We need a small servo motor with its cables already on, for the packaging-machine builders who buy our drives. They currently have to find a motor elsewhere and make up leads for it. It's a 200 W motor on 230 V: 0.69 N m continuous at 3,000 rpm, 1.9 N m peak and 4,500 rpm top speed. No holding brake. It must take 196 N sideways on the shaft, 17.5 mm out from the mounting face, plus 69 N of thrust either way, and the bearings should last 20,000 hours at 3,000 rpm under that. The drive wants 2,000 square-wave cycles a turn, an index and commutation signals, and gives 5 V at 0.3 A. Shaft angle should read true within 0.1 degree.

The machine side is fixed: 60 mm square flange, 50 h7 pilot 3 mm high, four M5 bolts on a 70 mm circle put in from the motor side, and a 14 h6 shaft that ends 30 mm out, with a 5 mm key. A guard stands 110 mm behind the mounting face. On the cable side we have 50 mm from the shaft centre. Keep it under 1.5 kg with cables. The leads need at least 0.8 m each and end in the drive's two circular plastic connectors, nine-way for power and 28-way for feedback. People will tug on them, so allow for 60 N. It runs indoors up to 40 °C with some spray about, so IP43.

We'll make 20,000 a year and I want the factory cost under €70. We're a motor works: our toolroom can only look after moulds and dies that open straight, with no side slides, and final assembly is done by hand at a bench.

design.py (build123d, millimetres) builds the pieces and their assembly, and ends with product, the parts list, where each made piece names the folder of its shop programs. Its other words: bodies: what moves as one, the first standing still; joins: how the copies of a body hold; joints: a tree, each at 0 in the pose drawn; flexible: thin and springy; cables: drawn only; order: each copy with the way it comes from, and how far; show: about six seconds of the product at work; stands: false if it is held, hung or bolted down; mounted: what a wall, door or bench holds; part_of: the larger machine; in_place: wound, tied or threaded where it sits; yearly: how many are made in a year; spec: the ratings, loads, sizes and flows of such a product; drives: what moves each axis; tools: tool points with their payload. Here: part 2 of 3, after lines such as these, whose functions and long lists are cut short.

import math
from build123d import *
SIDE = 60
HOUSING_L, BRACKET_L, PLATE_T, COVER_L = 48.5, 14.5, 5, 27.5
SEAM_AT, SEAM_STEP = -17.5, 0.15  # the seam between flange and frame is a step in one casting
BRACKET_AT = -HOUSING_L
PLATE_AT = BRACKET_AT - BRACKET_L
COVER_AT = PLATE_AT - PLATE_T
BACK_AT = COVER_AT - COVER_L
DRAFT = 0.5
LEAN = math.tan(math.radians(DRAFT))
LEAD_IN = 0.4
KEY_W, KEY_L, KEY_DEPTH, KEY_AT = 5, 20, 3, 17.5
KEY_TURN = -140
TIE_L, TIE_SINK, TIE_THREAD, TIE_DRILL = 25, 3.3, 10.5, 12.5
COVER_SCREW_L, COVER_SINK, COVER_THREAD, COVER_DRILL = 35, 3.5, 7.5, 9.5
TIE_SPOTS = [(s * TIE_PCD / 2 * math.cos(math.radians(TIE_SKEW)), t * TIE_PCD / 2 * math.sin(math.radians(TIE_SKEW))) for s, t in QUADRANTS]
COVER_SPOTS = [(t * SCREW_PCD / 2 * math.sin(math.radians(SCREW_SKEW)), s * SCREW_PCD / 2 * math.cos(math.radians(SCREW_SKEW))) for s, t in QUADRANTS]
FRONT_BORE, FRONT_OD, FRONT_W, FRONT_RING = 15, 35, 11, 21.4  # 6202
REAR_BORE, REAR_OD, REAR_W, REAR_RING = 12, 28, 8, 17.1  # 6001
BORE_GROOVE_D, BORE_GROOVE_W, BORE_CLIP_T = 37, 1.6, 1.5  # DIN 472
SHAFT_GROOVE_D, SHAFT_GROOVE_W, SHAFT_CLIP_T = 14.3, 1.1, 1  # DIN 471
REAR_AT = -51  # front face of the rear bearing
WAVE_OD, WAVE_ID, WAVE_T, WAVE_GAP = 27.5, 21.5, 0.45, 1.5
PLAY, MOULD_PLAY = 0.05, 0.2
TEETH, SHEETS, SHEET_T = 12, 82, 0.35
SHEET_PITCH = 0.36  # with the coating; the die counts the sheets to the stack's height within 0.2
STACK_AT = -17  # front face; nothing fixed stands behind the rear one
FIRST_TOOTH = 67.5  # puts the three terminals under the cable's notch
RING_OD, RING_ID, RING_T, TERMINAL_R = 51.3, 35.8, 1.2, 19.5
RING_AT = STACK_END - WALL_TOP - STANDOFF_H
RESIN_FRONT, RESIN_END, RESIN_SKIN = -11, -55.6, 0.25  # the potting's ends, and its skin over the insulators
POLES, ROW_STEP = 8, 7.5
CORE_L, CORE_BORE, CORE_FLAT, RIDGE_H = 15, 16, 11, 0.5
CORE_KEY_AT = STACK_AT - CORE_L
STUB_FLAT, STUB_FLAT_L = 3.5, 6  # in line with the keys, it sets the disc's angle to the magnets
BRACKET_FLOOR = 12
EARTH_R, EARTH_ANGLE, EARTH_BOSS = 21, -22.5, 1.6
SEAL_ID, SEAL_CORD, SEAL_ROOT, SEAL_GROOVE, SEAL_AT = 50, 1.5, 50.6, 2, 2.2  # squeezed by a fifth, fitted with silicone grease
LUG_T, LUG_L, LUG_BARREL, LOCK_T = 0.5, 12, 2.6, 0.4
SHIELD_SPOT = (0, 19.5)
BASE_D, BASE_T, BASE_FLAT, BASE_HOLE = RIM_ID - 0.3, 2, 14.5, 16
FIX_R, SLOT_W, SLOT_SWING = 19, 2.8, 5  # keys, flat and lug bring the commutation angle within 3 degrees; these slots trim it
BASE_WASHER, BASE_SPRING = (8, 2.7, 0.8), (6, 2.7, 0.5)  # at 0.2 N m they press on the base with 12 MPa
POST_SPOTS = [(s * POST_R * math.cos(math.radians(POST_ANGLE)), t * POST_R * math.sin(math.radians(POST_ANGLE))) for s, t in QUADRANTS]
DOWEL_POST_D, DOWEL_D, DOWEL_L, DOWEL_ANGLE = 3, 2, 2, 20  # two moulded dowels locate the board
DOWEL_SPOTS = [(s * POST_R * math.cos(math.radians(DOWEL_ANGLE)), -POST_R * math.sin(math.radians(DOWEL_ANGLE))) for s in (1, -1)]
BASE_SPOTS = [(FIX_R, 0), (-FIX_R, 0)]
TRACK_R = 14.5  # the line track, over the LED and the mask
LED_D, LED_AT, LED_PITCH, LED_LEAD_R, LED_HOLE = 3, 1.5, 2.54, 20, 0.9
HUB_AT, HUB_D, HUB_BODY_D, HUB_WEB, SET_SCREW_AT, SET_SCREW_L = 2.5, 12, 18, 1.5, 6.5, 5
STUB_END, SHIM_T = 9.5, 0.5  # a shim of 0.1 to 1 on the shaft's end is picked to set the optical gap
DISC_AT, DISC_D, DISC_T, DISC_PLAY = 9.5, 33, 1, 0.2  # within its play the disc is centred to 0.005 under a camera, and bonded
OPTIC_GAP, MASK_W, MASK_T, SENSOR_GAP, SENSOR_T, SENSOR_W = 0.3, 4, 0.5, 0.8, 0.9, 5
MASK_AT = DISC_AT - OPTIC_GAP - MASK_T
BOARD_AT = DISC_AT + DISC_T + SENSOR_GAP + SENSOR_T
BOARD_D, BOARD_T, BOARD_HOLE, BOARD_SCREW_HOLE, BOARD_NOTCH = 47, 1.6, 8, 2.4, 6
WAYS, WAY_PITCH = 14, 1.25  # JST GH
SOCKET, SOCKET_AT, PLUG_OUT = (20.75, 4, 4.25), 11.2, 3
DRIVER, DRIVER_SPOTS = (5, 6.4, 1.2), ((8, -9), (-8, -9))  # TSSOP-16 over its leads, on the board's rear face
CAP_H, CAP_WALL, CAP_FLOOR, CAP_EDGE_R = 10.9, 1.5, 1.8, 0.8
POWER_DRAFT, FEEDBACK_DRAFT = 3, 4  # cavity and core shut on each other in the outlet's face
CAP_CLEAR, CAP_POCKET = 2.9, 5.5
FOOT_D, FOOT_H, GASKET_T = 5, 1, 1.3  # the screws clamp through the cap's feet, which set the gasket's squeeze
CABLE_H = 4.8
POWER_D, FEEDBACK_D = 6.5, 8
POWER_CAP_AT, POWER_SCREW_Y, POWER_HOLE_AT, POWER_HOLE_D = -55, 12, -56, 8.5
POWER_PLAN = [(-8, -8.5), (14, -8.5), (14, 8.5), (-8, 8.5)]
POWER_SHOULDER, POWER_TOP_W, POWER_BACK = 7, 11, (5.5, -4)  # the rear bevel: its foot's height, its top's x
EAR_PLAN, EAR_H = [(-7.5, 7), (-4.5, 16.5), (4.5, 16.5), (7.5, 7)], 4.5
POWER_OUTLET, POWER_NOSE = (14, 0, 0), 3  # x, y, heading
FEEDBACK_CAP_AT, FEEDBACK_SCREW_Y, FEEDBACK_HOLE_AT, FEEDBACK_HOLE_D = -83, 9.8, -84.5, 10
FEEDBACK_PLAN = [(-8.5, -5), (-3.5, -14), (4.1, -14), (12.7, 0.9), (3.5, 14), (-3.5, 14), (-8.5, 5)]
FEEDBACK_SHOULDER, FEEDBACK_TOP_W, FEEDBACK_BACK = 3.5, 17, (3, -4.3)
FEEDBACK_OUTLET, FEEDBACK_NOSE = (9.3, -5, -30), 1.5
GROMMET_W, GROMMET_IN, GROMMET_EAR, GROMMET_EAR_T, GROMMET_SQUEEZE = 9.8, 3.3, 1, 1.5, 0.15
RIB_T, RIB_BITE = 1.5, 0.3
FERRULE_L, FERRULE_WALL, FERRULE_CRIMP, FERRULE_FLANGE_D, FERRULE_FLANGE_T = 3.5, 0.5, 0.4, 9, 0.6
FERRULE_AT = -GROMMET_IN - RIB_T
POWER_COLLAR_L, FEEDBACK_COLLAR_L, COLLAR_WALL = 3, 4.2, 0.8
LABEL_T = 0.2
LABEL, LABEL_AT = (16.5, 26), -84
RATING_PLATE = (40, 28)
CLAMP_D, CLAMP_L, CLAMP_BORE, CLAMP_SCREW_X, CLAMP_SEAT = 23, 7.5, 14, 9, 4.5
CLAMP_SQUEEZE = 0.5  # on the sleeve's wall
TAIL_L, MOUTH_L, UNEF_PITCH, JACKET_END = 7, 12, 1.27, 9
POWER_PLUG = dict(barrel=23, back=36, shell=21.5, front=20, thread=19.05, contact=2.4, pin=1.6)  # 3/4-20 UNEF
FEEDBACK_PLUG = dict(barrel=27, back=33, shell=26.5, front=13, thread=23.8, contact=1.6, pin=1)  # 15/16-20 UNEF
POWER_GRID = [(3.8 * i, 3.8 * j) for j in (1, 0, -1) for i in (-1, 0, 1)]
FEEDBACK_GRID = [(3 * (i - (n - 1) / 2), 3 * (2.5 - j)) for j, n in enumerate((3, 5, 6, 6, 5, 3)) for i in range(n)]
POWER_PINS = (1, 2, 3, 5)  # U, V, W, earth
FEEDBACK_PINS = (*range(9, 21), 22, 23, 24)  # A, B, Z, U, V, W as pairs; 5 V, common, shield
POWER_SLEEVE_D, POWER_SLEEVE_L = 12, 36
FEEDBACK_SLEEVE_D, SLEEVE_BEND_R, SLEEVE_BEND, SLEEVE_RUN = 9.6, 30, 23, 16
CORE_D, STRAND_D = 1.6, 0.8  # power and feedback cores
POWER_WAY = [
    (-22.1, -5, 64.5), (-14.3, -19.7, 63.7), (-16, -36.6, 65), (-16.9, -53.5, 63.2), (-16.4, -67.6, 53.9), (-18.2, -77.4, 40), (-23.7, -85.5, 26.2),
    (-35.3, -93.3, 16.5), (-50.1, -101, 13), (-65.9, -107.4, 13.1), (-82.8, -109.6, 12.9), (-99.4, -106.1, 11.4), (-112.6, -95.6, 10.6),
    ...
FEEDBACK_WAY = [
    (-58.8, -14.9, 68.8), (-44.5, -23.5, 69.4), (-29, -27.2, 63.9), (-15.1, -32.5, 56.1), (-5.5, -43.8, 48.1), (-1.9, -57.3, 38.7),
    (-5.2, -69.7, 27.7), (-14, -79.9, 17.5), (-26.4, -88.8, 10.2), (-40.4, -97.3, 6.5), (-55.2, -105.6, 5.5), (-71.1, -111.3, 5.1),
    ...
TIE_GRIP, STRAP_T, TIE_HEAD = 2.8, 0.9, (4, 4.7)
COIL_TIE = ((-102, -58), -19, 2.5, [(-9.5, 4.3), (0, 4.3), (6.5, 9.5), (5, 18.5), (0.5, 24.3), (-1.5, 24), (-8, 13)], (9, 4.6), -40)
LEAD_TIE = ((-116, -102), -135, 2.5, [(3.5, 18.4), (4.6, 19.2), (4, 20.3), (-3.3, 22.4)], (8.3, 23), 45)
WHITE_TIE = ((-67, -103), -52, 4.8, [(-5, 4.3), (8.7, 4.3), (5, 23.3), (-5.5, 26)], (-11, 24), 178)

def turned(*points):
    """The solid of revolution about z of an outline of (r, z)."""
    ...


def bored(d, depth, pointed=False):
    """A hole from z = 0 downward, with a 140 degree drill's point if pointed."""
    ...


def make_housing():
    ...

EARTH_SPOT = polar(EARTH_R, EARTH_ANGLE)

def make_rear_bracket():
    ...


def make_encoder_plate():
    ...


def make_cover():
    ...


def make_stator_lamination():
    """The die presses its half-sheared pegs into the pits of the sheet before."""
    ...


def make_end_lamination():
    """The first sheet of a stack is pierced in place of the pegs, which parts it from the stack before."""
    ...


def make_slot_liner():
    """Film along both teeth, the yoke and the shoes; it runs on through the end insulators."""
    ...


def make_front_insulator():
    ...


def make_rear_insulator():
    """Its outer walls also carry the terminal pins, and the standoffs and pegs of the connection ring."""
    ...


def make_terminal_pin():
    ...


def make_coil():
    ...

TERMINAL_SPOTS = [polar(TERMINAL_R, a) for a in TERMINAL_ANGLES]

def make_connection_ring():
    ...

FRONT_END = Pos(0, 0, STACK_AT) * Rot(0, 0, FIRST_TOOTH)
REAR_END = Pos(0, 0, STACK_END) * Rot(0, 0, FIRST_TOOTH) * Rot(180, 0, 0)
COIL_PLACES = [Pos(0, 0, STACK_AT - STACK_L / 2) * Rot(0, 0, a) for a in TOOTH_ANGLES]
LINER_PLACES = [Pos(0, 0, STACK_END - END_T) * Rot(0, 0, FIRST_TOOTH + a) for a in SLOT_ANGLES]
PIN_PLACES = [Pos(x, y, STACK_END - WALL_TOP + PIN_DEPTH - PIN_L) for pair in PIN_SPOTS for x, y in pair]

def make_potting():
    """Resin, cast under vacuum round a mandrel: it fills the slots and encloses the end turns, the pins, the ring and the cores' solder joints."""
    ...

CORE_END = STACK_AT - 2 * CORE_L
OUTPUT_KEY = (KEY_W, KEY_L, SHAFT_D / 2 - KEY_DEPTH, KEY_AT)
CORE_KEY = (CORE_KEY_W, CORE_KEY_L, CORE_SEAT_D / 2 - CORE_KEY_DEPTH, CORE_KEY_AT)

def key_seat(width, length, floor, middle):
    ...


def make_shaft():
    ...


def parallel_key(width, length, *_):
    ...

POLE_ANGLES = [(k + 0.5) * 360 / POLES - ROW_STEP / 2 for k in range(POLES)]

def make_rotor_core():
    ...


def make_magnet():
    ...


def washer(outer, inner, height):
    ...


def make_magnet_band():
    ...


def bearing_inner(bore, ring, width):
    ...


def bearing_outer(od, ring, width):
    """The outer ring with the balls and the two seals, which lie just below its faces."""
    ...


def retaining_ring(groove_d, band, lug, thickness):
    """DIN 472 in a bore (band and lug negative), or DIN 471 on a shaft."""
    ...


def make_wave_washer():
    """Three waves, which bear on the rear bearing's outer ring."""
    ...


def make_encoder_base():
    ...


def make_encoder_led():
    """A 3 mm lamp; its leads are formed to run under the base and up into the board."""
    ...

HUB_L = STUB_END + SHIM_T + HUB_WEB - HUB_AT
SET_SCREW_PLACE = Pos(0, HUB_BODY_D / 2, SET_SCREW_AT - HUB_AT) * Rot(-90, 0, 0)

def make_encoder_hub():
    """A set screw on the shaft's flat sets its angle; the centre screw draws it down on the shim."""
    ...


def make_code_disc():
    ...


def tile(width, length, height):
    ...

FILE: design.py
def board_outline():
    """Round, flat under the socket's mouth, and notched over the screws of the base."""
    with BuildSketch() as s:
        Circle(BOARD_D / 2)
        with Locations((0, BASE_FLAT)):
            Rectangle(BOARD_D, BOARD_D, align=(Align.CENTER, Align.MIN), mode=Mode.SUBTRACT)
        with PolarLocations(FIX_R + 5, 2):
            SlotCenterToCenter(10, BOARD_NOTCH, mode=Mode.SUBTRACT)
        Circle(BOARD_HOLE / 2, mode=Mode.SUBTRACT)
    return s.sketch


def make_encoder_board():
    with BuildPart() as p:
        with BuildSketch():
            add(board_outline())
            with Locations(*POST_SPOTS):
                Circle(BOARD_SCREW_HOLE / 2, mode=Mode.SUBTRACT)
            with Locations(*DOWEL_SPOTS):
                Circle(DOWEL_D / 2, mode=Mode.SUBTRACT)
            with Locations(*[(s * LED_PITCH / 2, -LED_LEAD_R) for s in (1, -1)]):
                Circle(LED_HOLE / 2, mode=Mode.SUBTRACT)
        extrude(amount=BOARD_T)
    return p.part


PLUG_W, PLUG_T, PLUG_IN, PLUG_AT = (WAYS + 0.5) * WAY_PITCH, 2.8, 3, 0.7
CATCH = 0.35


def make_encoder_socket():
    """Side entry, its mouth toward +y; the ridge on its roof catches the plug's latch."""
    with BuildPart() as p:
        add(tile(*SOCKET))
        with Locations((0, SOCKET[1] / 2 - PLUG_IN / 2, PLUG_AT)):
            add(tile(PLUG_W, PLUG_IN, PLUG_T), mode=Mode.SUBTRACT)
        with BuildSketch(Plane.YZ):
            with Locations((SOCKET[1] / 2, SOCKET[2])):
                Polygon((-1.5, 0), (0, 0), (-1, CATCH), (-1.5, CATCH), align=None)
        extrude(amount=2, both=True)
    return p.part


def make_encoder_plug():
    """The latch on one side lets it in one way only."""
    roof = SOCKET[2] - PLUG_AT
    arm = roof + CATCH + PLAY
    with BuildPart() as p:
        with Locations((0, (PLUG_OUT - PLUG_IN) / 2, 0)):
            add(tile(PLUG_W, PLUG_IN + PLUG_OUT, PLUG_T))
        with BuildSketch(Plane.YZ):
            Polygon((PLUG_OUT - 0.8, PLUG_T), (PLUG_OUT, PLUG_T), (PLUG_OUT, arm + 0.5), (-3, arm + 0.5), (-3, arm), (-2.1, roof), (-1.55, roof),
                    (-1.55, arm), (PLUG_OUT - 0.8, arm), align=None)
        extrude(amount=2.5, both=True)
    return p.part


def make_lug():
    """A ring tongue for M3; its barrel points along +x."""
    with BuildPart() as p:
        with BuildSketch():
            Circle(2.8)
            Rectangle(LUG_L - 4, LUG_BARREL, align=(Align.MIN, Align.CENTER))
            Circle(1.6, mode=Mode.SUBTRACT)
        extrude(amount=LUG_T)
        with BuildSketch(Plane.YZ.offset(LUG_L)):
            with Locations((0, LUG_BARREL / 2)):
                Circle(LUG_BARREL / 2)
                Circle(CORE_D / 2, mode=Mode.SUBTRACT)
        extrude(amount=-5)
    return p.part


def make_lock_washer():
    """DIN 6798 J, pressed flat."""
    with BuildPart() as p:
        with BuildSketch():
            Circle(3)
            Circle(1.6, mode=Mode.SUBTRACT)
            with PolarLocations(1.7, 7):
                Rectangle(1, 0.3, mode=Mode.SUBTRACT)
        extrude(amount=LOCK_T)
    return p.part


def make_cover_seal():
    with BuildPart() as p:
        Torus((SEAL_ID + SEAL_CORD) / 2, SEAL_CORD / 2)
    return p.part


# ======== Cable caps and grommets

def cap_block(plan, shoulder, top_w, back, draft, inset=0):
    """A prism on the plan, bevelled along both sides and at the rear; with an inset, the room inside it."""
    half, rear = max(y for _, y in plan), min(x for x, _ in plan)
    with BuildPart() as p:
        with BuildSketch():
            Polygon(*plan, align=None)
            offset(amount=-inset, kind=Kind.INTERSECTION)
        extrude(amount=CAP_H - inset, taper=draft)
        with BuildSketch(Plane.YZ):
            Polygon((-half, -5), (half, -5), (half, shoulder), (top_w / 2, CAP_H), (-top_w / 2, CAP_H), (-half, shoulder), align=None)
            offset(amount=-inset, kind=Kind.INTERSECTION)
        extrude(amount=20, both=True, mode=Mode.INTERSECT)
        with BuildSketch(Plane.XZ):
            Polygon((rear, -5), (20, -5), (20, CAP_H), (back[1], CAP_H), (rear, back[0]), align=None)
            offset(amount=-inset, kind=Kind.INTERSECTION)
        extrude(amount=20, both=True, mode=Mode.INTERSECT)
    return p.part


def arch(width, height):
    """An upright D on y = 0, with draft on its legs."""
    r = width / 2
    with BuildSketch() as s:
        with BuildLine():
            Polyline((-r, height - r), (-r - 0.1, 0), (r + 0.1, 0), (r, height - r))
            ThreePointArc((r, height - r), (0, height), (-r, height - r))
        make_face()
    return s.sketch


def grommet_block(nose, over=0, draft=0):
    """z along the cable, from the cap's outer face; y up. Two ears keep it in the cap."""
    with BuildPart() as p:
        with BuildSketch(Plane.XY.offset(-GROMMET_IN)):
            add(arch(GROMMET_W + 2 * over, CABLE_H + GROMMET_W / 2 + over))
        extrude(amount=GROMMET_IN + nose)
        with BuildSketch(Plane((0, 0, GROMMET_EAR_T / 2 - GROMMET_IN), (1, 0, 0), (0, 1, 0))):
            Rectangle(GROMMET_W + 2 * GROMMET_EAR, GROMMET_EAR_T)
        extrude(amount=CABLE_H, taper=draft)
    return p.part


def grommet(cable_d, nose):
    """Larger than its pocket and tighter than its cable, so that its wall is squeezed by 15 to 25%."""
    with BuildPart() as p:
        add(grommet_block(nose, GROMMET_SQUEEZE))
        with Locations((0, CABLE_H, nose)):
            add(bored(cable_d - 2 * GROMMET_SQUEEZE, GROMMET_IN + nose), mode=Mode.SUBTRACT)
    return p.part


def make_power_grommet():
    return grommet(POWER_D, POWER_NOSE)


def make_feedback_grommet():
    return grommet(FEEDBACK_D, FEEDBACK_NOSE)


def ferrule(cable_d):
    """As crimped into the jacket: z along the cable, from the flange's face."""
    bore, flange = cable_d / 2 - FERRULE_CRIMP, FERRULE_FLANGE_D / 2
    return turned((bore, 0), (flange, 0), (flange, -FERRULE_FLANGE_T), (bore + FERRULE_WALL, -FERRULE_FLANGE_T), (bore + FERRULE_WALL, -FERRULE_L),
                  (bore, -FERRULE_L))


def outlet_place(outlet):
    x, y, heading = outlet
    return Pos(x, y, 0) * Rot(0, 0, heading) * Location(Plane.YZ)


def cap_room(plan, shoulder, top_w, back, draft, outlet, cable_d):
    """The room for the cores, the pockets of ferrule and grommet, and the notch in the rib between them."""
    with BuildPart() as p:
        add(cap_block(plan, shoulder, top_w, back, draft, CAP_WALL))
        with BuildSketch():
            Rectangle(40, 11.6)
            with Locations(Pos(*outlet[:2]) * Rot(0, 0, outlet[2]) * Pos(FERRULE_AT, 0)):
                Rectangle(20, 60, align=(Align.MIN, Align.CENTER), mode=Mode.SUBTRACT)
        extrude(amount=CAP_H, taper=1, mode=Mode.INTERSECT)
        with Locations(outlet_place(outlet)):
            add(grommet_block(1, draft=1))
        with BuildSketch(Plane(outlet_place(outlet))):
            add(arch(cable_d - 2 * RIB_BITE, CABLE_H + cable_d / 2 - RIB_BITE))
        extrude(amount=FERRULE_AT - 1)
        with BuildSketch(Plane(outlet_place(outlet)).offset(FERRULE_AT)):
            add(arch(FERRULE_FLANGE_D + MOULD_PLAY, CABLE_H + FERRULE_FLANGE_D / 2 + PLAY))
        extrude(amount=-FERRULE_L)
    return p.part


def cap_screw_hole():
    return turned((0, -FOOT_H), (CAP_CLEAR / 2, -FOOT_H), (CAP_CLEAR / 2, 0), (CAP_CLEAR / 2 + 0.05, CAP_FLOOR), (CAP_POCKET / 2 - 0.05, CAP_FLOOR),
                  (CAP_POCKET / 2 + 0.15, CAP_H + 1), (0, CAP_H + 1))


def cap_foot():
    return turned((0, 0), (FOOT_D / 2, 0), (FOOT_D / 2 - PLAY, -FOOT_H), (0, -FOOT_H))


POWER_SHAPE = (POWER_PLAN, POWER_SHOULDER, POWER_TOP_W, POWER_BACK, POWER_DRAFT)
FEEDBACK_SHAPE = (FEEDBACK_PLAN, FEEDBACK_SHOULDER, FEEDBACK_TOP_W, FEEDBACK_BACK, FEEDBACK_DRAFT)


def power_cap_skin():
    with BuildPart() as p:
        add(cap_block(*POWER_SHAPE))
        fillet(p.edges().filter_by(lambda e: e.center().Z > 0.1), CAP_EDGE_R)
        for s in (1, -1):
            with BuildSketch() as ear:
                Polygon(*[(x, s * y) for x, y in EAR_PLAN[::-s]], align=None)
                fillet(ear.vertices().sort_by(Axis.Y, reverse=s > 0)[:2], 1.5)
            extrude(amount=EAR_H, taper=2)
    return p.part


def feedback_cap_skin():
    with BuildPart() as p:
        add(cap_block(*FEEDBACK_SHAPE))
        fillet(p.edges().filter_by(lambda e: e.center().Z > 0.1), CAP_EDGE_R)
    return p.part


def make_power_cap():
    with BuildPart() as p:
        add(power_cap_skin())
        add(cap_room(*POWER_SHAPE, POWER_OUTLET, POWER_D), mode=Mode.SUBTRACT)
        with Locations((0, POWER_SCREW_Y), (0, -POWER_SCREW_Y)):
            add(cap_foot())
            add(cap_screw_hole(), mode=Mode.SUBTRACT)
    return p.part


def make_feedback_cap():
    with BuildPart() as p:
        add(feedback_cap_skin())
        add(cap_room(*FEEDBACK_SHAPE, FEEDBACK_OUTLET, FEEDBACK_D), mode=Mode.SUBTRACT)
        with Locations((0, FEEDBACK_SCREW_Y), (0, -FEEDBACK_SCREW_Y)):
            add(cap_foot())
            add(cap_screw_hole(), mode=Mode.SUBTRACT)
    return p.part


def gasket(plan, screw_y, hole_x, hole_d, collar):
    """A sheet just inside the cap's outline, on z = 0; its collar lines the cable hole, so that the cores touch no metal."""
    r = hole_d / 2
    with BuildPart() as p:
        with BuildSketch() as sheet:
            Polygon(*plan, align=None)
            offset(amount=-2 * MOULD_PLAY, kind=Kind.INTERSECTION)
            fillet(sheet.vertices(), CAP_EDGE_R)
            with Locations((0, screw_y), (0, -screw_y)):
                Circle(FOOT_D / 2 + MOULD_PLAY, mode=Mode.SUBTRACT)
        extrude(amount=GASKET_T)
        with Locations((hole_x, 0)):
            add(turned((0, 0), (r, 0), (r, LEAD_IN - collar), (r - LEAD_IN / 2, -collar), (0, -collar)))
            Hole(r - COLLAR_WALL)
    return p.part


def make_power_gasket():
    (rear, _), _, (front, side), _ = POWER_PLAN
    half = [(front, side), (front / 2, side), EAR_PLAN[2], EAR_PLAN[1], (rear, POWER_TOP_W / 2)]
    return gasket(half + [(x, -y) for x, y in half[::-1]], POWER_SCREW_Y, POWER_HOLE_AT - POWER_CAP_AT, POWER_HOLE_D, POWER_COLLAR_L)


def make_feedback_gasket():
    return gasket(FEEDBACK_PLAN, FEEDBACK_SCREW_Y, FEEDBACK_HOLE_AT - FEEDBACK_CAP_AT, FEEDBACK_HOLE_D, FEEDBACK_COLLAR_L)


LABEL_R = 0.5


def film(size):
    with BuildPart() as p:
        with BuildSketch():
            RectangleRounded(*size, LABEL_R)
        extrude(amount=LABEL_T)
    return p.part


def make_label():
    return film(LABEL)


def make_rating_plate():
    return film(RATING_PLATE)


# ======== Connectors, sleeves and ties

def backshell(barrel, back, thread, **_):
    """A ribbed nut that narrows to the fixed half of the cable clamp."""
    r, neck = barrel / 2, 9.5
    with BuildPart() as p:
        with BuildSketch(Plane.XZ):
            with BuildLine():
                Polyline((r, 23), (r, back), (thread / 2, back), (thread / 2, 22), (CLAMP_BORE / 2, 11), (CLAMP_BORE / 2, 0), (CLAMP_D / 2 - 1, 0),
                         (CLAMP_D / 2, 1), (CLAMP_D / 2, CLAMP_L), (neck, CLAMP_L + 0.5), (neck, 10.5))
                TangentArc((r, 23), (neck, 10.5), tangent=(0, -1))
            make_face()
        revolve(axis=Axis.Z)
        with BuildSketch(Plane.XY.offset(back)):
            with PolarLocations(r, 10):
                RectangleRounded(3, 2.4, 0.8)
        extrude(amount=-9, taper=2)
        Box(CLAMP_D + 1, CLAMP_D, CLAMP_L + 0.1, align=(Align.CENTER, Align.MIN, Align.MIN), mode=Mode.SUBTRACT)
        with Locations(*[Pos(s * CLAMP_SCREW_X, 0, CLAMP_L / 2) * Rot(-90, 0, 0) for s in (1, -1)]):
            add(bored(1.8, 9), mode=Mode.SUBTRACT)
    return p.part


def make_clamp_saddle():
    with BuildPart() as p:
        add(turned((CLAMP_BORE / 2, 0), (CLAMP_D / 2 - 1, 0), (CLAMP_D / 2, 1), (CLAMP_D / 2, CLAMP_L), (CLAMP_BORE / 2, CLAMP_L)))
        split(bisect_by=Plane.ZX)
        with Locations(*[Pos(s * CLAMP_SCREW_X, CLAMP_SEAT + 8, CLAMP_L / 2) * Rot(-90, 0, 0) for s in (1, -1)]):
            CounterBoreHole(1.2, 2.3, 8, CLAMP_SEAT + 8)
    return p.part


def receptacle(grid, shell, front, thread, contact, **_):
    """The free receptacle: a threaded tail, the contact holes, a keyed mouth and a three-start coupling thread."""
    r, mouth = shell / 2, shell / 2 - 2
    with BuildPart() as p:
        add(turned((0, -TAIL_L), (thread / 2, -TAIL_L), (thread / 2, 0), (r, 0), (r, front - 0.6), (r - 0.6, front), (mouth + 0.5, front),
                   (mouth, front - 0.5), (mouth, front - MOUTH_L), (0, front - MOUTH_L)))
        with BuildSketch(Plane.XY.offset(front - MOUTH_L)):
            with Locations(*grid):
                Circle(contact / 2)
        extrude(amount=MOUTH_L - front - TAIL_L, mode=Mode.SUBTRACT)
        with BuildSketch(Plane.XY.offset(front)):
            with Locations(*[Rot(0, 0, a) * Pos(mouth, 0) for a in (90, 10, 170, 235, 305)]):
                Rectangle(1.6, 2)
        extrude(amount=1 - MOUTH_L, mode=Mode.SUBTRACT)
        with BuildPart(mode=Mode.PRIVATE) as rib:
            with BuildSketch(Plane.XZ):
                Polygon((r - 0.5, -1.3), (r + 1.9, -0.8), (r + 1.9, 0.8), (r - 0.5, 1.3), align=None)
            sweep(path=Edge.make_helix(15, 15 * 130 / 360, r), is_frenet=True)
        with Locations((0, 0, front - 8)):
            with PolarLocations(0, 3, 60):
                add(rib.part)
    return p.part


def contact_pin(front, contact, pin, **_):
    seat = front - MOUTH_L
    return turned((0, -TAIL_L), (contact / 2, -TAIL_L), (contact / 2, seat), (pin / 2, seat), (pin / 2, seat + 6.5), (pin / 4, seat + 7), (0, seat + 7))


def sleeve_flare(cable_d, d):
    held = CLAMP_BORE / 2 + CLAMP_SQUEEZE
    return turned((cable_d / 2, -3), (d / 2, -3), (8.5, -0.8), (8.5, 0), (held, 0), (held, CLAMP_L), (cable_d / 2, CLAMP_L))


def make_power_sleeve():
    with BuildPart() as p:
        add(sleeve_flare(POWER_D, POWER_SLEEVE_D))
        with Locations((0, 0, -POWER_SLEEVE_L)):
            add(washer(POWER_SLEEVE_D, POWER_D, POWER_SLEEVE_L - 3))
        fillet(p.edges().group_by(Axis.Z)[0].sort_by(SortBy.RADIUS)[-1], 0.8)
    return p.part


def sleeve_path():
    """The feedback sleeve follows its cable, which bends toward +x."""
    with BuildLine(Plane.XZ) as way:
        bend = JernArc((0, -3), (0, -1), SLEEVE_BEND_R, SLEEVE_BEND)
        Line(bend @ 1, bend @ 1 + (bend % 1) * SLEEVE_RUN)
    return way.line


def make_feedback_sleeve():
    with BuildPart() as p:
        add(sleeve_flare(FEEDBACK_D, FEEDBACK_SLEEVE_D))
        with BuildSketch(Plane.XY.offset(-3)):
            Circle(FEEDBACK_SLEEVE_D / 2)
            Circle(FEEDBACK_D / 2, mode=Mode.SUBTRACT)
        sweep(path=sleeve_path())
    return p.part


def cable_tie(place, heading, width, bundle, head, tilt):
    """A strap drawn round the bundle, with its ratchet head; the tail is cut off."""
    with BuildPart() as p:
        with BuildSketch(Plane.XZ):
            Polygon(*bundle, align=None)
            offset(amount=TIE_GRIP + STRAP_T)
            with BuildSketch(mode=Mode.SUBTRACT):
                Polygon(*bundle, align=None)
                offset(amount=TIE_GRIP)
        extrude(amount=width / 2, both=True)
        with Locations(Pos(head[0], 0, head[1]) * Rot(0, -tilt, 0)):
            Box(TIE_HEAD[0], width + 2.2, TIE_HEAD[1])
            with Locations((2, 0, 0)):
                Box(2, width, 1.6, mode=Mode.SUBTRACT)
    return p.part


# ======== Standard screws

def shank(d, length):
    return turned((0, 0), (d / 2, 0), (d / 2, 0.12 * d - length), (0.38 * d, -length), (0, -length))


def socket_screw(length):
    """ISO 4762, M3."""
    with BuildPart() as p:
        add(shank(3, length))
        add(turned((0, 0), (2.75, 0), (2.75, 2.7), (2.5, 3), (0, 3)))
        with BuildSketch(Plane.XY.offset(3)):
            RegularPolygon(1.25, 6, major_radius=False)
        extrude(amount=-1.6, mode=Mode.SUBTRACT)
    return p.part


def button_screw(length):
    """ISO 7380, M3."""
    with BuildPart() as p:
        with BuildSketch(Plane.XZ):
            with BuildLine():
                Polyline((1.3, 1.65), (0, 1.65), (0, 0), (2.85, 0), (2.85, 0.4))
                RadiusArc((2.85, 0.4), (1.3, 1.65), -3.3)
            make_face()
        revolve(axis=Axis.Z)
        add(shank(3, length))
        with BuildSketch(Plane.XY.offset(1.65)):
            RegularPolygon(1, 6, major_radius=False)
        extrude(amount=-1, mode=Mode.SUBTRACT)
    return p.part


def set_screw(length):
    """ISO 4026, M3."""
    with BuildPart() as p:
        add(shank(3, length))
        with BuildSketch():
            RegularPolygon(0.75, 6, major_radius=False)
        extrude(amount=-2, mode=Mode.SUBTRACT)
    return p.part


def pan_screw(d, length):
    """ISO 7045, and the 2.2 mm tapping screw."""
    head, high = {2.2: (4.2, 1.8), 2.5: (5, 2.1), 3: (5.6, 2.4)}[d]
    with BuildPart() as p:
        add(turned((0, 0), (head / 2, 0), (head / 2, high), (0, high)))
        fillet(p.edges().sort_by(Axis.Z)[-1], high / 2)
        add(turned((0, 0), (d / 2, 0), (d / 2, 0.8 * d - length), (0.2, -length), (0, -length)) if d == 2.2 else shank(d, length))
        with BuildSketch(Plane.XY.offset(high)):
            Rectangle(head / 2, d / 5)
            Rectangle(d / 5, head / 2)
        extrude(amount=-high / 2, mode=Mode.SUBTRACT)
    return p.part


# ======== Places

def station(z, turn=0):
    """A place on the motor's axis, z from the flange face."""
    return Pos(z, 0, SIDE / 2) * Location(Plane.YZ) * Rot(0, 0, turn)


def rearward(z):
    """The same, facing the rear."""
    return station(z) * Rot(0, 180, 0)


def aimed(origin, heading, pitch):
    """z along a heading and pitch over the table, y upward."""
    return Pos(*origin) * Rot(0, 0, heading) * Rot(0, -pitch, 0) * Location(Plane.YZ)


ENCODER = rearward(COVER_AT)
BOARD = ENCODER * Pos(0, 0, BOARD_AT)
PLUG = BOARD * Pos(0, SOCKET_AT + SOCKET[1] / 2, BOARD_T + PLUG_AT)
AXIS, SHAFT = station(0), station(0, KEY_TURN)
SHEET_PLACES = [station(STACK_AT - SHEET_T - k * SHEET_PITCH, FIRST_TOOTH) for k in range(SHEETS)]
ROW_PLACES = [SHAFT * Pos(0, 0, CORE_KEY_AT) * Rot(0, turn, 0) for turn in (0, 180)]
HUB = ENCODER * Pos(0, 0, HUB_AT) * Rot(0, 0, -KEY_TURN)
POWER_SEAT = Pos(POWER_CAP_AT, 0, SIDE - SEAM_STEP + POWER_CAP_AT * LEAN) * Rot(0, -DRAFT, 0)
FEEDBACK_SEAT = Pos(FEEDBACK_CAP_AT, 0, SIDE + (FEEDBACK_CAP_AT - COVER_AT) * LEAN) * Rot(0, -DRAFT, 0)
POWER_CAP, FEEDBACK_CAP = POWER_SEAT * Pos(0, 0, FOOT_H), FEEDBACK_SEAT * Pos(0, 0, FOOT_H)
POWER_EXIT = POWER_CAP * outlet_place(POWER_OUTLET)
FEEDBACK_EXIT = FEEDBACK_CAP * outlet_place(FEEDBACK_OUTLET)
EARTH_LUG = station(BRACKET_AT - BRACKET_FLOOR + EARTH_BOSS) * Pos(*EARTH_SPOT) * Rot(0, 0, EARTH_ANGLE + 115)
SHIELD_LUG = ENCODER * Pos(*SHIELD_SPOT) * Rot(0, 0, -9)
LABEL_PLACE = Pos(LABEL_AT, -SIDE / 2 - (LABEL_AT - COVER_AT) * LEAN, SIDE / 2) * Rot(0, 0, -DRAFT) * Rot(90, 0, 0)
POWER_END = aimed((-110.3, 39.5, 13.4), 89.5, 12)
FEEDBACK_END = aimed((-128.5, -3.5, 15.2), 102, 0)
POWER_CLAMP, FEEDBACK_CLAMP = POWER_END * Rot(0, 0, -68), FEEDBACK_END * Rot(0, 0, -118)
POWER_SHELL, FEEDBACK_SHELL = POWER_END * Pos(0, 0, POWER_PLUG["back"]), FEEDBACK_END * Pos(0, 0, FEEDBACK_PLUG["back"])


def tie_place(place, heading, *_):
    return Pos(*place) * Rot(0, 0, heading)


if __name__ == "__main__":
    sheet, liner, pin, coil, core, magnet = (
        make_stator_lamination(), make_slot_liner(), make_terminal_pin(), make_coil(), make_rotor_core(), make_magnet())
    tie_screw, cover_screw = socket_screw(TIE_L), socket_screw(COVER_SCREW_L)
    cap_screw, base_screw, lug_screw, tapping_screw = pan_screw(2.5, 6), pan_screw(2.5, 8), button_screw(5), pan_screw(2.2, 9.5)
    lug, lock_washer = make_lug(), make_lock_washer()
    saddle, power_pin, feedback_pin = make_clamp_saddle(), contact_pin(**POWER_PLUG), contact_pin(**FEEDBACK_PLUG)
    assembly = Compound(children=[
        station(0) * make_housing(),  # Housing-1
        station(BRACKET_AT) * make_rear_bracket(),  # Rear bracket-1
        station(PLATE_AT) * make_encoder_plate(),  # Encoder plate-1
        station(COVER_AT) * make_cover(),  # Cover-1
        station(COVER_AT - SEAL_AT) * make_cover_seal(),  # Cover seal-1
        *[rearward(COVER_AT + TIE_SINK) * Pos(*spot) * tie_screw for spot in TIE_SPOTS],  # Tie screw
        *[rearward(BACK_AT + COVER_SINK) * Pos(*spot) * cover_screw for spot in COVER_SPOTS],  # Cover screw
        SHEET_PLACES[0] * make_end_lamination(),  # End lamination-1
        *[place * sheet for place in SHEET_PLACES[1:]],  # Stator lamination
        *[AXIS * place * liner for place in LINER_PLACES],  # Slot liner
        AXIS * FRONT_END * make_front_insulator(),  # Front insulator-1
        AXIS * REAR_END * make_rear_insulator(),  # Rear insulator-1
        *[AXIS * place * pin for place in PIN_PLACES],  # Terminal pin
        *[AXIS * place * coil for place in COIL_PLACES],  # Coil
        station(RING_AT - RING_T) * make_connection_ring(),  # Connection ring-1
        AXIS * make_potting(),  # Potting-1
        SHAFT * make_shaft(),  # Shaft-1
        SHAFT * Location(key_seat(*OUTPUT_KEY)) * parallel_key(*OUTPUT_KEY),  # Key-1
        SHAFT * Location(key_seat(*CORE_KEY)) * parallel_key(*CORE_KEY),  # Core key-1
        *[row * core for row in ROW_PLACES],  # Rotor core
        *[row * Rot(0, 0, a) * Pos(CORE_FLAT, 0, PLAY) * magnet for row in ROW_PLACES for a in POLE_ANGLES],  # Magnet
        station(CORE_END) * make_magnet_band(),  # Magnet band-1
        station(-FRONT_W) * bearing_inner(FRONT_BORE, FRONT_RING, FRONT_W),  # Front bearing inner ring-1
        station(-FRONT_W) * bearing_outer(FRONT_OD, FRONT_RING, FRONT_W),  # Front bearing outer ring-1
        station(REAR_AT - REAR_W) * bearing_inner(REAR_BORE, REAR_RING, REAR_W),  # Rear bearing inner ring-1
        station(REAR_AT - REAR_W) * bearing_outer(REAR_OD, REAR_RING, REAR_W),  # Rear bearing outer ring-1
        station(0) * retaining_ring(BORE_GROOVE_D, -3.4, -5.4, BORE_CLIP_T),  # Bore circlip-1
        station(0) * retaining_ring(SHAFT_GROOVE_D, 2.2, 3.6, SHAFT_CLIP_T),  # Shaft circlip-1
        station(REAR_AT - REAR_W - WAVE_GAP / 2) * make_wave_washer(),  # Wave washer-1
        *[place * lug for place in (EARTH_LUG, SHIELD_LUG)],  # Lug
        *[place * Pos(0, 0, LUG_T) * lock_washer for place in (EARTH_LUG, SHIELD_LUG)],  # Lock washer
        *[place * Pos(0, 0, LUG_T + LOCK_T) * lug_screw for place in (EARTH_LUG, SHIELD_LUG)],  # Lug screw
        ENCODER * make_encoder_base(),  # Encoder base-1
        *[ENCODER * Pos(*spot, BASE_T) * washer(*BASE_WASHER) for spot in BASE_SPOTS],  # Base washer
        *[ENCODER * Pos(*spot, BASE_T + BASE_WASHER[2]) * washer(*BASE_SPRING) for spot in BASE_SPOTS],  # Base spring washer
        *[ENCODER * Pos(*spot, BASE_T + BASE_WASHER[2] + BASE_SPRING[2]) * base_screw for spot in BASE_SPOTS],  # Base screw
        ENCODER * Pos(0, -TRACK_R, MASK_AT) * tile(MASK_W, MASK_W, MASK_T),  # Mask-1
        ENCODER * Pos(0, -TRACK_R, LED_AT) * make_encoder_led(),  # Encoder LED-1
        ENCODER * Pos(0, 0, STUB_END) * washer(6, 3.05, SHIM_T),  # Hub shim-1
        HUB * make_encoder_hub(),  # Encoder hub-1
        HUB * SET_SCREW_PLACE * Pos(0, 0, STUB_FLAT + SET_SCREW_L - HUB_BODY_D / 2) * set_screw(SET_SCREW_L),  # Hub set screw-1
        ENCODER * Pos(0, 0, HUB_AT + HUB_L) * pan_screw(3, 8),  # Hub screw-1
        ENCODER * Pos(0, 0, DISC_AT) * make_code_disc(),  # Code disc-1
        BOARD * make_encoder_board(),  # Encoder board-1
        BOARD * Pos(0, -TRACK_R, -SENSOR_T) * tile(SENSOR_W, SENSOR_W, SENSOR_T),  # Photo sensor-1
        *[BOARD * Pos(*spot, BOARD_T) * tile(*DRIVER) for spot in DRIVER_SPOTS],  # Line driver
        *[BOARD * Pos(*spot, BOARD_T) * tapping_screw for spot in POST_SPOTS],  # Board screw
        BOARD * Pos(0, SOCKET_AT, BOARD_T) * make_encoder_socket(),  # Encoder socket-1
        PLUG * make_encoder_plug(),  # Encoder plug-1
        POWER_SEAT * make_power_gasket(),  # Power gasket-1
        FEEDBACK_SEAT * make_feedback_gasket(),  # Feedback gasket-1
        POWER_CAP * make_power_cap(),  # Power cap-1

        POWER_EXIT * make_power_grommet(),  # Power grommet-1
        POWER_EXIT * Pos(0, CABLE_H, FERRULE_AT) * ferrule(POWER_D),  # Power ferrule-1
        FEEDBACK_CAP * make_feedback_cap(),  # Feedback cap-1
        FEEDBACK_EXIT * make_feedback_grommet(),  # Feedback grommet-1
        FEEDBACK_EXIT * Pos(0, CABLE_H, FERRULE_AT) * ferrule(FEEDBACK_D),  # Feedback ferrule-1
        *[cap * Pos(0, s * y, CAP_FLOOR) * cap_screw for cap, y in ((POWER_CAP, POWER_SCREW_Y), (FEEDBACK_CAP, FEEDBACK_SCREW_Y)) for s in (1, -1)],  # Cap screw
        LABEL_PLACE * make_label(),  # Label-1
        rearward(BACK_AT) * make_rating_plate(),  # Rating plate-1
        POWER_CLAMP * backshell(**POWER_PLUG),  # Power backshell-1
        POWER_SHELL * receptacle(POWER_GRID, **POWER_PLUG),  # Power connector-1
        *[POWER_SHELL * Pos(*POWER_GRID[n - 1]) * power_pin for n in POWER_PINS],  # Power pin
        POWER_END * make_power_sleeve(),  # Power sleeve-1
        FEEDBACK_CLAMP * backshell(**FEEDBACK_PLUG),  # Feedback backshell-1
        FEEDBACK_SHELL * receptacle(FEEDBACK_GRID, **FEEDBACK_PLUG),  # Feedback connector-1
        *[FEEDBACK_SHELL * Pos(*FEEDBACK_GRID[n - 1]) * feedback_pin for n in FEEDBACK_PINS],  # Feedback pin
        FEEDBACK_END * make_feedback_sleeve(),  # Feedback sleeve-1
        *[clamp * saddle for clamp in (POWER_CLAMP, FEEDBACK_CLAMP)],  # Clamp saddle
        *[clamp * Pos(s * CLAMP_SCREW_X, CLAMP_SEAT, CLAMP_L / 2) * Rot(-90, 0, 0) * tapping_screw for clamp in (POWER_CLAMP, FEEDBACK_CLAMP) for s in (1, -1)],  # Clamp screw
        tie_place(*COIL_TIE) * cable_tie(*COIL_TIE),  # Coil tie-1
        tie_place(*LEAD_TIE) * cable_tie(*LEAD_TIE),  # Lead tie-1
        tie_place(*WHITE_TIE) * cable_tie(*WHITE_TIE),  # White tie-1
    ])


# ======== Wiring

def at(place, point=(0, 0, 0), way=(0, 0, 1)):
    """A cable's point and direction, given in a piece's place."""
    start = (place * Pos(*point)).position
    return ["frame", list(start), list(((place * Pos(*point) * Pos(*way)).position - start).normalized())]


def along(first, points, last):
    """A cable's free run between two fixed points."""
    chain = [Vector(p) for p in (first[1], *points, last[1])]
    return [first, *(["frame", list(b), list((c - a).normalized())] for a, b, c in zip(chain, chain[1:], chain[2:])), last]


def toward(place, way=(0, 0, 1)):
    return [round(v, 4) for v in at(place, way=way)[2]]


JACKET_START = FERRULE_AT - FERRULE_L - 1
SLEEVE = sleeve_path()
power_cable = [at(POWER_EXIT, (0, CABLE_H, JACKET_START)),
               *along(at(POWER_EXIT, (0, CABLE_H, POWER_NOSE)), POWER_WAY, at(POWER_END, (0, 0, -POWER_SLEEVE_L))), at(POWER_END, (0, 0, JACKET_END))]
feedback_cable = [at(FEEDBACK_EXIT, (0, CABLE_H, JACKET_START)),
                  *along(at(FEEDBACK_EXIT, (0, CABLE_H, FEEDBACK_NOSE)), FEEDBACK_WAY, at(FEEDBACK_END, SLEEVE @ 1, -(SLEEVE % 1))),
                  at(FEEDBACK_END, SLEEVE.edges()[0] @ 1, -(SLEEVE % 1)), at(FEEDBACK_END, (0, 0, -3)), at(FEEDBACK_END, (0, 0, JACKET_END))]


# Power cores: from the jacket's end down through the bracket's notch, into the potting and to the ring's terminals.
# The earth core runs on to its lug; it is the longest, and would part last
DOWN, REARWARD = (0, -1, 0), (0, 0, -1)


def power_core(side, upper, *rest):
    high, hole = CABLE_H + (0.9 if upper else -0.9), POWER_HOLE_AT + (-1.9 if upper else 0)
    return [at(POWER_EXIT, (0.9 * side, high, JACKET_START), REARWARD), at(POWER_EXIT, (0.9 * side, high, JACKET_START - 1), REARWARD),
            at(AXIS, (side * (1.1 if upper else 2), 28.5, hole), DOWN), *rest]


terminals = [[at(AXIS, (*spot, z)) for z in (RESIN_END, RING_AT - RING_T)] for spot in TERMINAL_SPOTS]
power_cores = [
    power_core(1, False, at(AXIS, (3.6, 23.6, -57), (0.6, -1, -0.2)), at(AXIS, (7, 19.8, -57.8), (1, -1, 0)), *terminals[0]),
    power_core(-1, True, at(AXIS, (-0.5, 23, -58.7), (0.15, -1, 0)), *terminals[1]),
    power_core(-1, False, at(AXIS, (-3.6, 23.6, -57), (-0.6, -1, -0.2)), at(AXIS, (-7, 19.8, -57.8), (-1, -1, 0)), *terminals[2]),
    power_core(1, True, at(AXIS, (4, 22.3, -59.2), (1, -0.8, -0.1)), at(AXIS, (13.5, 18.5, -59.2), (1, -0.6, 0)), at(AXIS, (18.6, 12, -58), (0.2, -1, 0)),
               at(EARTH_LUG, (LUG_L, 0, LUG_BARREL / 2), (-1, 0, 0))),
]
power_tails = [[at(POWER_END, (0.4 * x, 0.4 * y - 0.7, JACKET_END)), at(POWER_SHELL, (x, y, -TAIL_L))] for x, y in (POWER_GRID[n - 1] for n in POWER_PINS)]

# Feedback cores: through the cover's hole in two rows, then fanned out to the plug; the shield's drain wire goes to its lug
HOLE_HEIGHT = COVER_AT - FEEDBACK_HOLE_AT + 1.3
feedback_cores = [[at(FEEDBACK_EXIT, (0.42 * k, CABLE_H + 0.6 * row, JACKET_START), REARWARD),
                   at(ENCODER, (-0.45 * k, 27, HOLE_HEIGHT + 0.6 * row), DOWN), at(PLUG, (-WAY_PITCH * k, PLUG_OUT, PLUG_T / 2), DOWN)]
                  for k, row in ((n - (WAYS - 1) / 2, (-1) ** n) for n in range(WAYS))]
drain_wire = [at(FEEDBACK_EXIT, (0, CABLE_H - 1.6, JACKET_START), REARWARD), at(ENCODER, (1, 28.5, HOLE_HEIGHT - 2), DOWN),
              at(ENCODER, (7, 21.5, 12.5), (1, -0.6, -0.4)), at(ENCODER, (15.3, 16.5, 5.2), REARWARD), at(SHIELD_LUG, (LUG_L, 0, LUG_BARREL / 2), (-1, 0, 0))]
feedback_tails = [[at(FEEDBACK_END, (0.35 * x, 0.35 * y, JACKET_END)), at(FEEDBACK_SHELL, (x, y, -TAIL_L))]
                  for x, y in (FEEDBACK_GRID[n - 1] for n in FEEDBACK_PINS)]
POWER_COLOURS = ("red", "white", "black", "green")
PAIR_COLOURS = [colour for pair in ("blue", "green", "yellow", "brown", "orange", "grey") for colour in (pair, "white")] + ["red", "black", "green"]


def put(names, way, travel):
    return {"put": [names] if isinstance(names, str) else names, "from": list(way), "travel": travel}


def connector(name, end, clamp, number, pins):
    axis, top = toward(end), toward(clamp, (0, 1, 0))
    back = [-v for v in axis]
    return [{"group": f"{name} plug", "steps": [{"put": [f"{name} connector-1", *copies(f"{name} pin", pins)]}, put(f"{name} backshell-1", back, 10),
            put(f"{name} sleeve-1", back, 12), put(f"Clamp saddle-{number}", top, 12),
            put([f"Clamp screw-{2 * number - 1}", f"Clamp screw-{2 * number}"], top, 15)]}, put(f"@{name} plug", ABOVE, 40)]


def copies(name, count):
    return [f"{name}-{k + 1}" for k in range(count)]


def thread(d, pitch, place, length, male=False):
    return {"male": male, "d": d, "pitch": pitch, "from": list(place.position), "to": list((place * Pos(0, 0, length)).position)}


AHEAD, BEHIND, ABOVE = (1, 0, 0), (-1, 0, 0), (0, 0, 1)
ROTOR = ["Shaft-1", "Key-1", "Core key-1", *copies("Rotor core", 2), *copies("Magnet", 2 * POLES), "Magnet band-1", "Front bearing inner ring-1",
         "Rear bearing inner ring-1", "Shaft circlip-1", "Hub shim-1", "Encoder hub-1", "Hub screw-1", "Hub set screw-1", "Code disc-1"]
STACK = ["End lamination-1", *copies("Stator lamination", SHEETS - 1)]
PINS, LINERS, COILS = copies("Terminal pin", 2 * TEETH), copies("Slot liner", TEETH), copies("Coil", TEETH)
POWER_UNIT = "circular plastic plug, shell 13, 9 ways, with 4 crimp pins, 600 V 13 A"
FEEDBACK_UNIT = "circular plastic plug, shell 17, 28 ways, with 15 crimp pins, 5 A"
BLACK, CAP_BLACK = "#101012 paint", "#1b1b1f plastic"
product = {
    "name": "Brushless AC servo motor, 60 mm frame, 200 W, with encoder and two cables",
    "yearly": 20000,
    "pieces": {
        "Housing": {"folder": "housing", "material": "aluminium A380", "finish": BLACK,
                    "threads": [thread(3, 0.5, Pos(x, y, -HOUSING_L), TIE_THREAD) for x, y in TIE_SPOTS]},
        "Rear bracket": {"folder": "rear_bracket", "material": "aluminium A380", "finish": BLACK},
        "Encoder plate": {"folder": "encoder_plate", "material": "aluminium A380", "finish": BLACK},
        "Cover": {"folder": "cover", "material": "aluminium A380", "finish": BLACK},
        "Stator lamination": {"folder": "stator_lamination", "material": "electrical steel M270-35A", "finish": "steel"},
        "End lamination": {"folder": "end_lamination", "material": "electrical steel M270-35A", "finish": "steel"},
        "Slot liner": {"folder": "slot_liner", "material": "PET", "finish": "#f1efe6 plastic", "flexible": True},  # a class F polyester laminate
        "Front insulator": {"folder": "front_insulator", "material": "PBT-GF30 V0", "finish": "#e6dfc8 plastic"},
        "Rear insulator": {"folder": "rear_insulator", "material": "PBT-GF30 V0", "finish": "#e6dfc8 plastic"},
        "Connection ring": {"folder": "connection_ring", "material": "FR4", "finish": "green plastic"},
        "Shaft": {"folder": "shaft", "material": "steel C45", "finish": "steel"},
        "Rotor core": {"folder": "rotor_core", "material": "sintered steel", "finish": "steel"},
        "Encoder base": {"folder": "encoder_base", "material": "PBT-GF30", "finish": CAP_BLACK},
        "Encoder hub": {"folder": "encoder_hub", "material": "aluminium 6061-T6", "finish": "aluminium"},
        "Encoder board": {"folder": "encoder_board", "material": "FR4", "finish": "green plastic"},
        "Power cap": {"folder": "power_cap", "material": "PA6-GF30 V0", "finish": CAP_BLACK},
        "Feedback cap": {"folder": "feedback_cap", "material": "PA6-GF30 V0", "finish": CAP_BLACK},
        "Power grommet": {"folder": "power_grommet", "material": "rubber NBR", "finish": "black rubber"},
        "Feedback grommet": {"folder": "feedback_grommet", "material": "rubber NBR", "finish": "black rubber"},
        "Power gasket": {"folder": "power_gasket", "material": "rubber NBR", "finish": "black rubber"},
        "Feedback gasket": {"folder": "feedback_gasket", "material": "rubber NBR", "finish": "black rubber"},
        "Label": {"folder": "label", "material": "PET", "finish": "#07070c plastic"},
        "Rating plate": {"folder": "rating_plate", "material": "PET", "finish": "#9a9a98 plastic"},
        "Coil": {"bought": "enamelled copper winding wire 0.425 mm, class H, 60 turns", "material": "copper", "finish": "copper", "grams": 6.2},
        "Potting": {"bought": "mineral-filled epoxy potting resin, class F, V0, 15 kV/mm", "material": "epoxy", "finish": "#3b3a36 plastic", "grams": 28},
        "Terminal pin": {"bought": "barbed terminal pin 0.8 x 6, tinned", "material": "phosphor bronze", "finish": "tin", "grams": 0.026},
        "Magnet": {"bought": "crowned NdFeB magnet N45UH 14.9 x 8 x 2.5, nickel plated", "material": "neodymium", "finish": "nickel", "grams": 1.8},
        "Magnet band": {"bought": "glass-fibre banding tape with epoxy, 0.2 mm", "material": "glass fibre", "finish": "#2a2a26 plastic", "grams": 1},
        "Key": {"bought": "parallel key DIN 6885 A 5 x 5 x 20", "material": "steel C45", "finish": "steel", "grams": 3.7},
        "Core key": {"bought": "parallel key DIN 6885 A 3 x 3 x 25", "material": "steel C45", "finish": "steel", "grams": 1.7},
        "Front bearing inner ring": {"bought": "BEARING 6202"},
        "Front bearing outer ring": {"bought": "BEARING 6202"},
        "Rear bearing inner ring": {"bought": "BEARING 6001"},
        "Rear bearing outer ring": {"bought": "BEARING 6001"},
        "Bore circlip": {"bought": "circlip DIN 472 35 x 1.5", "material": "spring steel", "finish": "blackened steel", "grams": 3.5, "flexible": True},
        "Shaft circlip": {"bought": "circlip DIN 471 15 x 1", "material": "spring steel", "finish": "blackened steel", "grams": 0.7, "flexible": True},
        "Wave washer": {"bought": "wave spring washer 21.5 x 27.5 x 0.45, 2.3 free, for a 28 mm bearing", "material": "spring steel", "finish": "blackened steel",
                        "grams": 0.82, "flexible": True},
        "Cover seal": {"bought": "ORING 50x1.5", "material": "rubber NBR"},
        # The machine screws are set with thread locker; those of the lugs have toothed washers instead
        "Tie screw": {"bought": "ISO4762 M3x25"},
        "Cover screw": {"bought": "ISO4762 M3x35", "finish": "blackened steel"},
        "Cap screw": {"bought": "ISO7045 M2.5x6", "finish": "blackened steel"},
        "Base screw": {"bought": "ISO7045 M2.5x8"},
        "Base spring washer": {"bought": "DIN137 M2.5"},
        "Base washer": {"bought": "large washer DIN 9021 2.7 x 8 x 0.8", "material": "mild steel S235", "finish": "zinc steel", "grams": 0.28},
        "Lug screw": {"bought": "ISO7380 M3x5"},
        "Hub screw": {"bought": "ISO7045 M3x8"},
        "Hub set screw": {"bought": "ISO4026 M3x5"},
        "Board screw": {"bought": "TAPPING 2.2x9.5"},
        "Clamp screw": {"bought": "TAPPING 2.2x9.5"},
        "Lock washer": {"bought": "toothed lock washer DIN 6798 J 3.2", "material": "spring steel", "finish": "zinc steel", "grams": 0.05},
        "Hub shim": {"bought": "shim washer DIN 988 3 x 6 x 0.5", "material": "spring steel", "finish": "steel", "grams": 0.08},
        "Lug": {"bought": "ring terminal lug M3 for 0.5 mm2, tinned", "material": "copper", "finish": "tin", "grams": 0.3},
        "Power ferrule": {"bought": "flanged crimp ferrule for 6.5 mm cable, tinned", "material": "brass C260", "finish": "tin", "grams": 0.45},
        "Feedback ferrule": {"bought": "flanged crimp ferrule for 8 mm cable, tinned", "material": "brass C260", "finish": "tin", "grams": 0.42},
        "Code disc": {"bought": "glass code disc 33 mm, 2000 lines with index and 8-pole commutation tracks", "material": "glass", "finish": "clear", "grams": 1.9},
        "Mask": {"bought": "glass reticle 4 x 4 for 2000 lines", "material": "glass", "finish": "clear", "grams": 0.02},
        "Photo sensor": {"bought": "six-channel photo array 5 V with logic outputs, optical QFN 5 x 5", "material": "epoxy", "finish": "black plastic",
                         "grams": 0.06},
        "Line driver": {"bought": "quad RS-422 line driver AM26C31, 5 V, TSSOP-16", "material": "epoxy", "finish": "black plastic", "grams": 0.06},
        "Encoder LED": {"bought": "collimated point-source infrared LED 3 mm, 850 nm, 1.5 V 20 mA", "material": "epoxy", "finish": "clear", "grams": 0.15},
        "Encoder socket": {"bought": "board socket JST SM14B-GHS-TB, 14 ways, 1 A", "material": "PA6", "finish": "#e9e4d4 plastic", "grams": 0.5},
        "Encoder plug": {"bought": "latching plug JST GHR-14V-S, 14 ways, 1 A", "material": "PBT-GF30", "finish": "white plastic", "grams": 0.4},
        "Power connector": {"bought": POWER_UNIT, "material": "PA6-GF30 V0", "finish": CAP_BLACK, "grams": 8,
                            "threads": [thread(POWER_PLUG["thread"], UNEF_PITCH, Pos(), -TAIL_L, True)]},
        "Power pin": {"bought": POWER_UNIT, "material": "brass C260", "finish": "tin", "grams": 0.5},
        "Power backshell": {"bought": "cable clamp backshell for plug shell 13", "material": "PA6-GF30 V0", "finish": CAP_BLACK, "grams": 8,
                            "threads": [thread(POWER_PLUG["thread"], UNEF_PITCH, Pos(0, 0, POWER_PLUG["back"]), -TAIL_L - 1)]},
        "Power sleeve": {"bought": "rubber cable sleeve 6.5 x 12", "material": "rubber CR", "finish": "#2c2c30 rubber", "grams": 5},
        "Feedback connector": {"bought": FEEDBACK_UNIT, "material": "PA6-GF30 V0", "finish": CAP_BLACK, "grams": 9,
                               "threads": [thread(FEEDBACK_PLUG["thread"], UNEF_PITCH, Pos(), -TAIL_L, True)]},
        "Feedback pin": {"bought": FEEDBACK_UNIT, "material": "brass C260", "finish": "gold", "grams": 0.15},
        "Feedback backshell": {"bought": "cable clamp backshell for plug shell 17", "material": "PA6-GF30 V0", "finish": CAP_BLACK, "grams": 9,
                               "threads": [thread(FEEDBACK_PLUG["thread"], UNEF_PITCH, Pos(0, 0, FEEDBACK_PLUG["back"]), -TAIL_L - 1)]},
        "Feedback sleeve": {"bought": "rubber cable sleeve 8 x 9.6", "material": "rubber CR", "finish": "#38383b rubber", "grams": 2.2},
        "Clamp saddle": {"bought": "saddle of a backshell's cable clamp", "material": "PA6-GF30 V0", "finish": CAP_BLACK, "grams": 1.2},
        "Coil tie": {"bought": "cable tie 2.5 x 140", "material": "PA6", "finish": "black plastic", "grams": 0.3, "flexible": True},
        "Lead tie": {"bought": "cable tie 2.5 x 100", "material": "PA6", "finish": "black plastic", "grams": 0.2, "flexible": True},
        "White tie": {"bought": "cable tie 4.8 x 120", "material": "PA6", "finish": "white plastic", "grams": 0.6, "flexible": True},
    },
    "bodies": {"frame": ["Housing-1"], "rotor": ROTOR},
    "joins": [
        # The sheets are interlocked in the die, and the potted stack is bonded into the housing by hot-cured epoxy
        *([sheet, before, "press"] for before, sheet in zip(STACK, STACK[1:])),
        *([sheet, "Housing-1", "glue"] for sheet in STACK),
        *([pin, "Rear insulator-1", "press"] for pin in PINS),
        *([coil, "Front insulator-1", "tie"] for coil in COILS),
        *([pin, part, "solder"] for k, pin in enumerate(PINS) for part in (COILS[k // 2], "Connection ring-1")),
        *([part, "Potting-1", "glue"] for part in (STACK[0], STACK[-1], *LINERS, *COILS, "Front insulator-1", "Rear insulator-1", "Connection ring-1")),
        # Retaining compound holds the cores and the front bearing's outer ring; a fillet of epoxy locks the encoder base once it is set
        *([core, "Shaft-1", "glue"] for core in copies("Rotor core", 2)), ["Core key-1", "Shaft-1", "press"],
        ["Front bearing outer ring-1", "Housing-1", "glue"], ["Encoder base-1", "Encoder plate-1", "glue"],
        *([f"Magnet-{k + 1}", f"Rotor core-{k // POLES + 1}", "glue"] for k in range(2 * POLES)),
        *(["Magnet band-1", magnet, "tie"] for magnet in copies("Magnet", 2 * POLES)),  # wound on wet, then cured
        ["Front bearing inner ring-1", "Shaft-1", "press"], ["Rear bearing inner ring-1", "Shaft-1", "press"], ["Key-1", "Shaft-1", "press"],
        ["Shaft circlip-1", "Shaft-1", "snap"], ["Bore circlip-1", "Housing-1", "snap"],
        ["Code disc-1", "Encoder hub-1", "glue"], ["Encoder LED-1", "Encoder base-1", "glue"], ["Mask-1", "Encoder base-1", "glue"],
        *([part, "Encoder board-1", "solder"] for part in ("Encoder LED-1", "Photo sensor-1", "Encoder socket-1", *copies("Line driver", 2))),
        ["Encoder plug-1", "Encoder socket-1", "snap"],
        ["Label-1", "Cover-1", "glue"], ["Rating plate-1", "Cover-1", "glue"],
    ],
    "joints": [{"name": "shaft", "type": "hinge", "on": "frame", "moves": "rotor", "at": [0, 0, SIDE / 2], "axis": list(AHEAD)}],
    # 240 turns a phase give 0.7 N m at 2.2 A with the magnets at 110 C, and 1.95 N m at 6.3 A with them at 60 C; the back EMF is 96 V at 4500 rpm, cold.
    "drives": [{"joint": "shaft", "by": ["Coil-1", "Magnet-1"], "rated": 0.69, "peak": 1.9, "speed": 27000, "brake": False}],
    "tools": [{"on": "Shaft-1", "at": [KEY_AT, 0, SIDE / 2], "payload_kg": 20}],  # the rated radial load of 196 N, as a mass
    # Rails: 230 V three-phase from the drive, 2.2 A rms and 6.3 A at peak torque: power pins 1 to 3, 0.5 mm2 cores, connection ring, coils.
    # Earth: power pin 5, green core, lug and screw of its own in the rear bracket.
    # 5 V from the drive, 0.3 A at most: feedback pins 22 and 23, encoder plug, board, LED.
    # A, B, Z, U, V, W go from the two line drivers to the drive's RS-422 inputs by feedback pins 9 to 20; the shield runs from pin 24 to the lug on the plate.
    # There is no brake, fan or thermal switch; the drive, its fuses, its overload trip and the stop button are in the machine's cabinet.
    "cables": [
        {"d": POWER_D, "finish": "#3a3a43 rubber", "through": power_cable},
        {"d": FEEDBACK_D, "finish": "#6f6b57 rubber", "through": feedback_cable},
        *({"d": CORE_D, "finish": f"{colour} plastic", "through": way} for ways in (power_cores, power_tails) for colour, way in zip(POWER_COLOURS, ways)),
        *({"d": STRAND_D, "finish": f"{colour} plastic", "through": way}
          for ways in ([*feedback_cores, drain_wire], feedback_tails) for colour, way in zip(PAIR_COLOURS, ways)),
    ],
    "order": [
        {"group": "pinned insulator", "steps": [{"put": ["Rear insulator-1"]}, put(PINS, BEHIND, 4)]},
        # The power cores are soldered into the ring on the bench, before it goes on the pins; they are potted with it
        {"group": "stator", "steps": [
            {"put": STACK[:1]}, *(put(sheet, BEHIND, 2) for sheet in STACK[1:]), put(LINERS, BEHIND, 33), put("Front insulator-1", AHEAD, 4),
            put("@pinned insulator", BEHIND, 4), {"put": COILS, "in_place": "wound"}, put("Connection ring-1", BEHIND, 4),
            {"put": ["Potting-1"], "in_place": "poured"}]},
        {"group": "rotor", "steps": [
            {"put": ["Shaft-1"]}, put("Core key-1", toward(SHAFT, (0, 1, 0)), 5), put("Rotor core-1", BEHIND, 64), put("Rotor core-2", BEHIND, 49),
            *(put(f"Magnet-{POLES * row + k + 1}", toward(place * Rot(0, 0, a), (1, 0, 0)), 5) for row, place in enumerate(ROW_PLACES) for k, a in enumerate(POLE_ANGLES)),
            {"put": ["Magnet band-1"], "in_place": "wound"},
            put(["Front bearing inner ring-1", "Front bearing outer ring-1"], AHEAD, 43), put("Shaft circlip-1", AHEAD, 32)]},
        *({"group": f"lug screw {k}", "steps": [{"put": [f"Lug screw-{k}"]}, put(f"Lock washer-{k}", tip, 6)]} for k, tip in ((1, BEHIND), (2, AHEAD))),
        # The earth lug is screwed down with the bracket lying open beside the housing; as the bracket goes on, the cores enter its notch
        {"group": "bracket", "steps": [{"put": ["Rear bracket-1"]}, put("Lug-1", AHEAD, 14), put("@lug screw 1", AHEAD, 20)]},
        {"put": ["Housing-1"]}, put("@stator", BEHIND, 44), put("@bracket", BEHIND, 10), put("@rotor", AHEAD, 84), put("Bore circlip-1", AHEAD, 32),
        put(["Rear bearing inner ring-1", "Rear bearing outer ring-1"], BEHIND, 28),
        put("Wave washer-1", BEHIND, 20), put("Encoder plate-1", BEHIND, 19), put(copies("Tie screw", 4), BEHIND, 35),
        {"group": "base", "steps": [{"put": ["Encoder base-1"]}, put("Encoder LED-1", AHEAD, 17), put("Mask-1", BEHIND, 6)]},
        *({"group": f"base screw {k}", "steps": [{"put": [f"Base screw-{k}"]}, put(f"Base spring washer-{k}", AHEAD, 9), put(f"Base washer-{k}", AHEAD, 9)]}
          for k in (1, 2)),
        put("@base", BEHIND, 12), put("@base screw 1", BEHIND, 20), put("@base screw 2", BEHIND, 20),
        # The disc is centred, and its index turned to the set screw, with the hub clamped on a mandrel
        {"group": "hub", "steps": [{"put": ["Encoder hub-1"]}, put("Code disc-1", BEHIND, 5), put("Hub shim-1", AHEAD, 9)]},
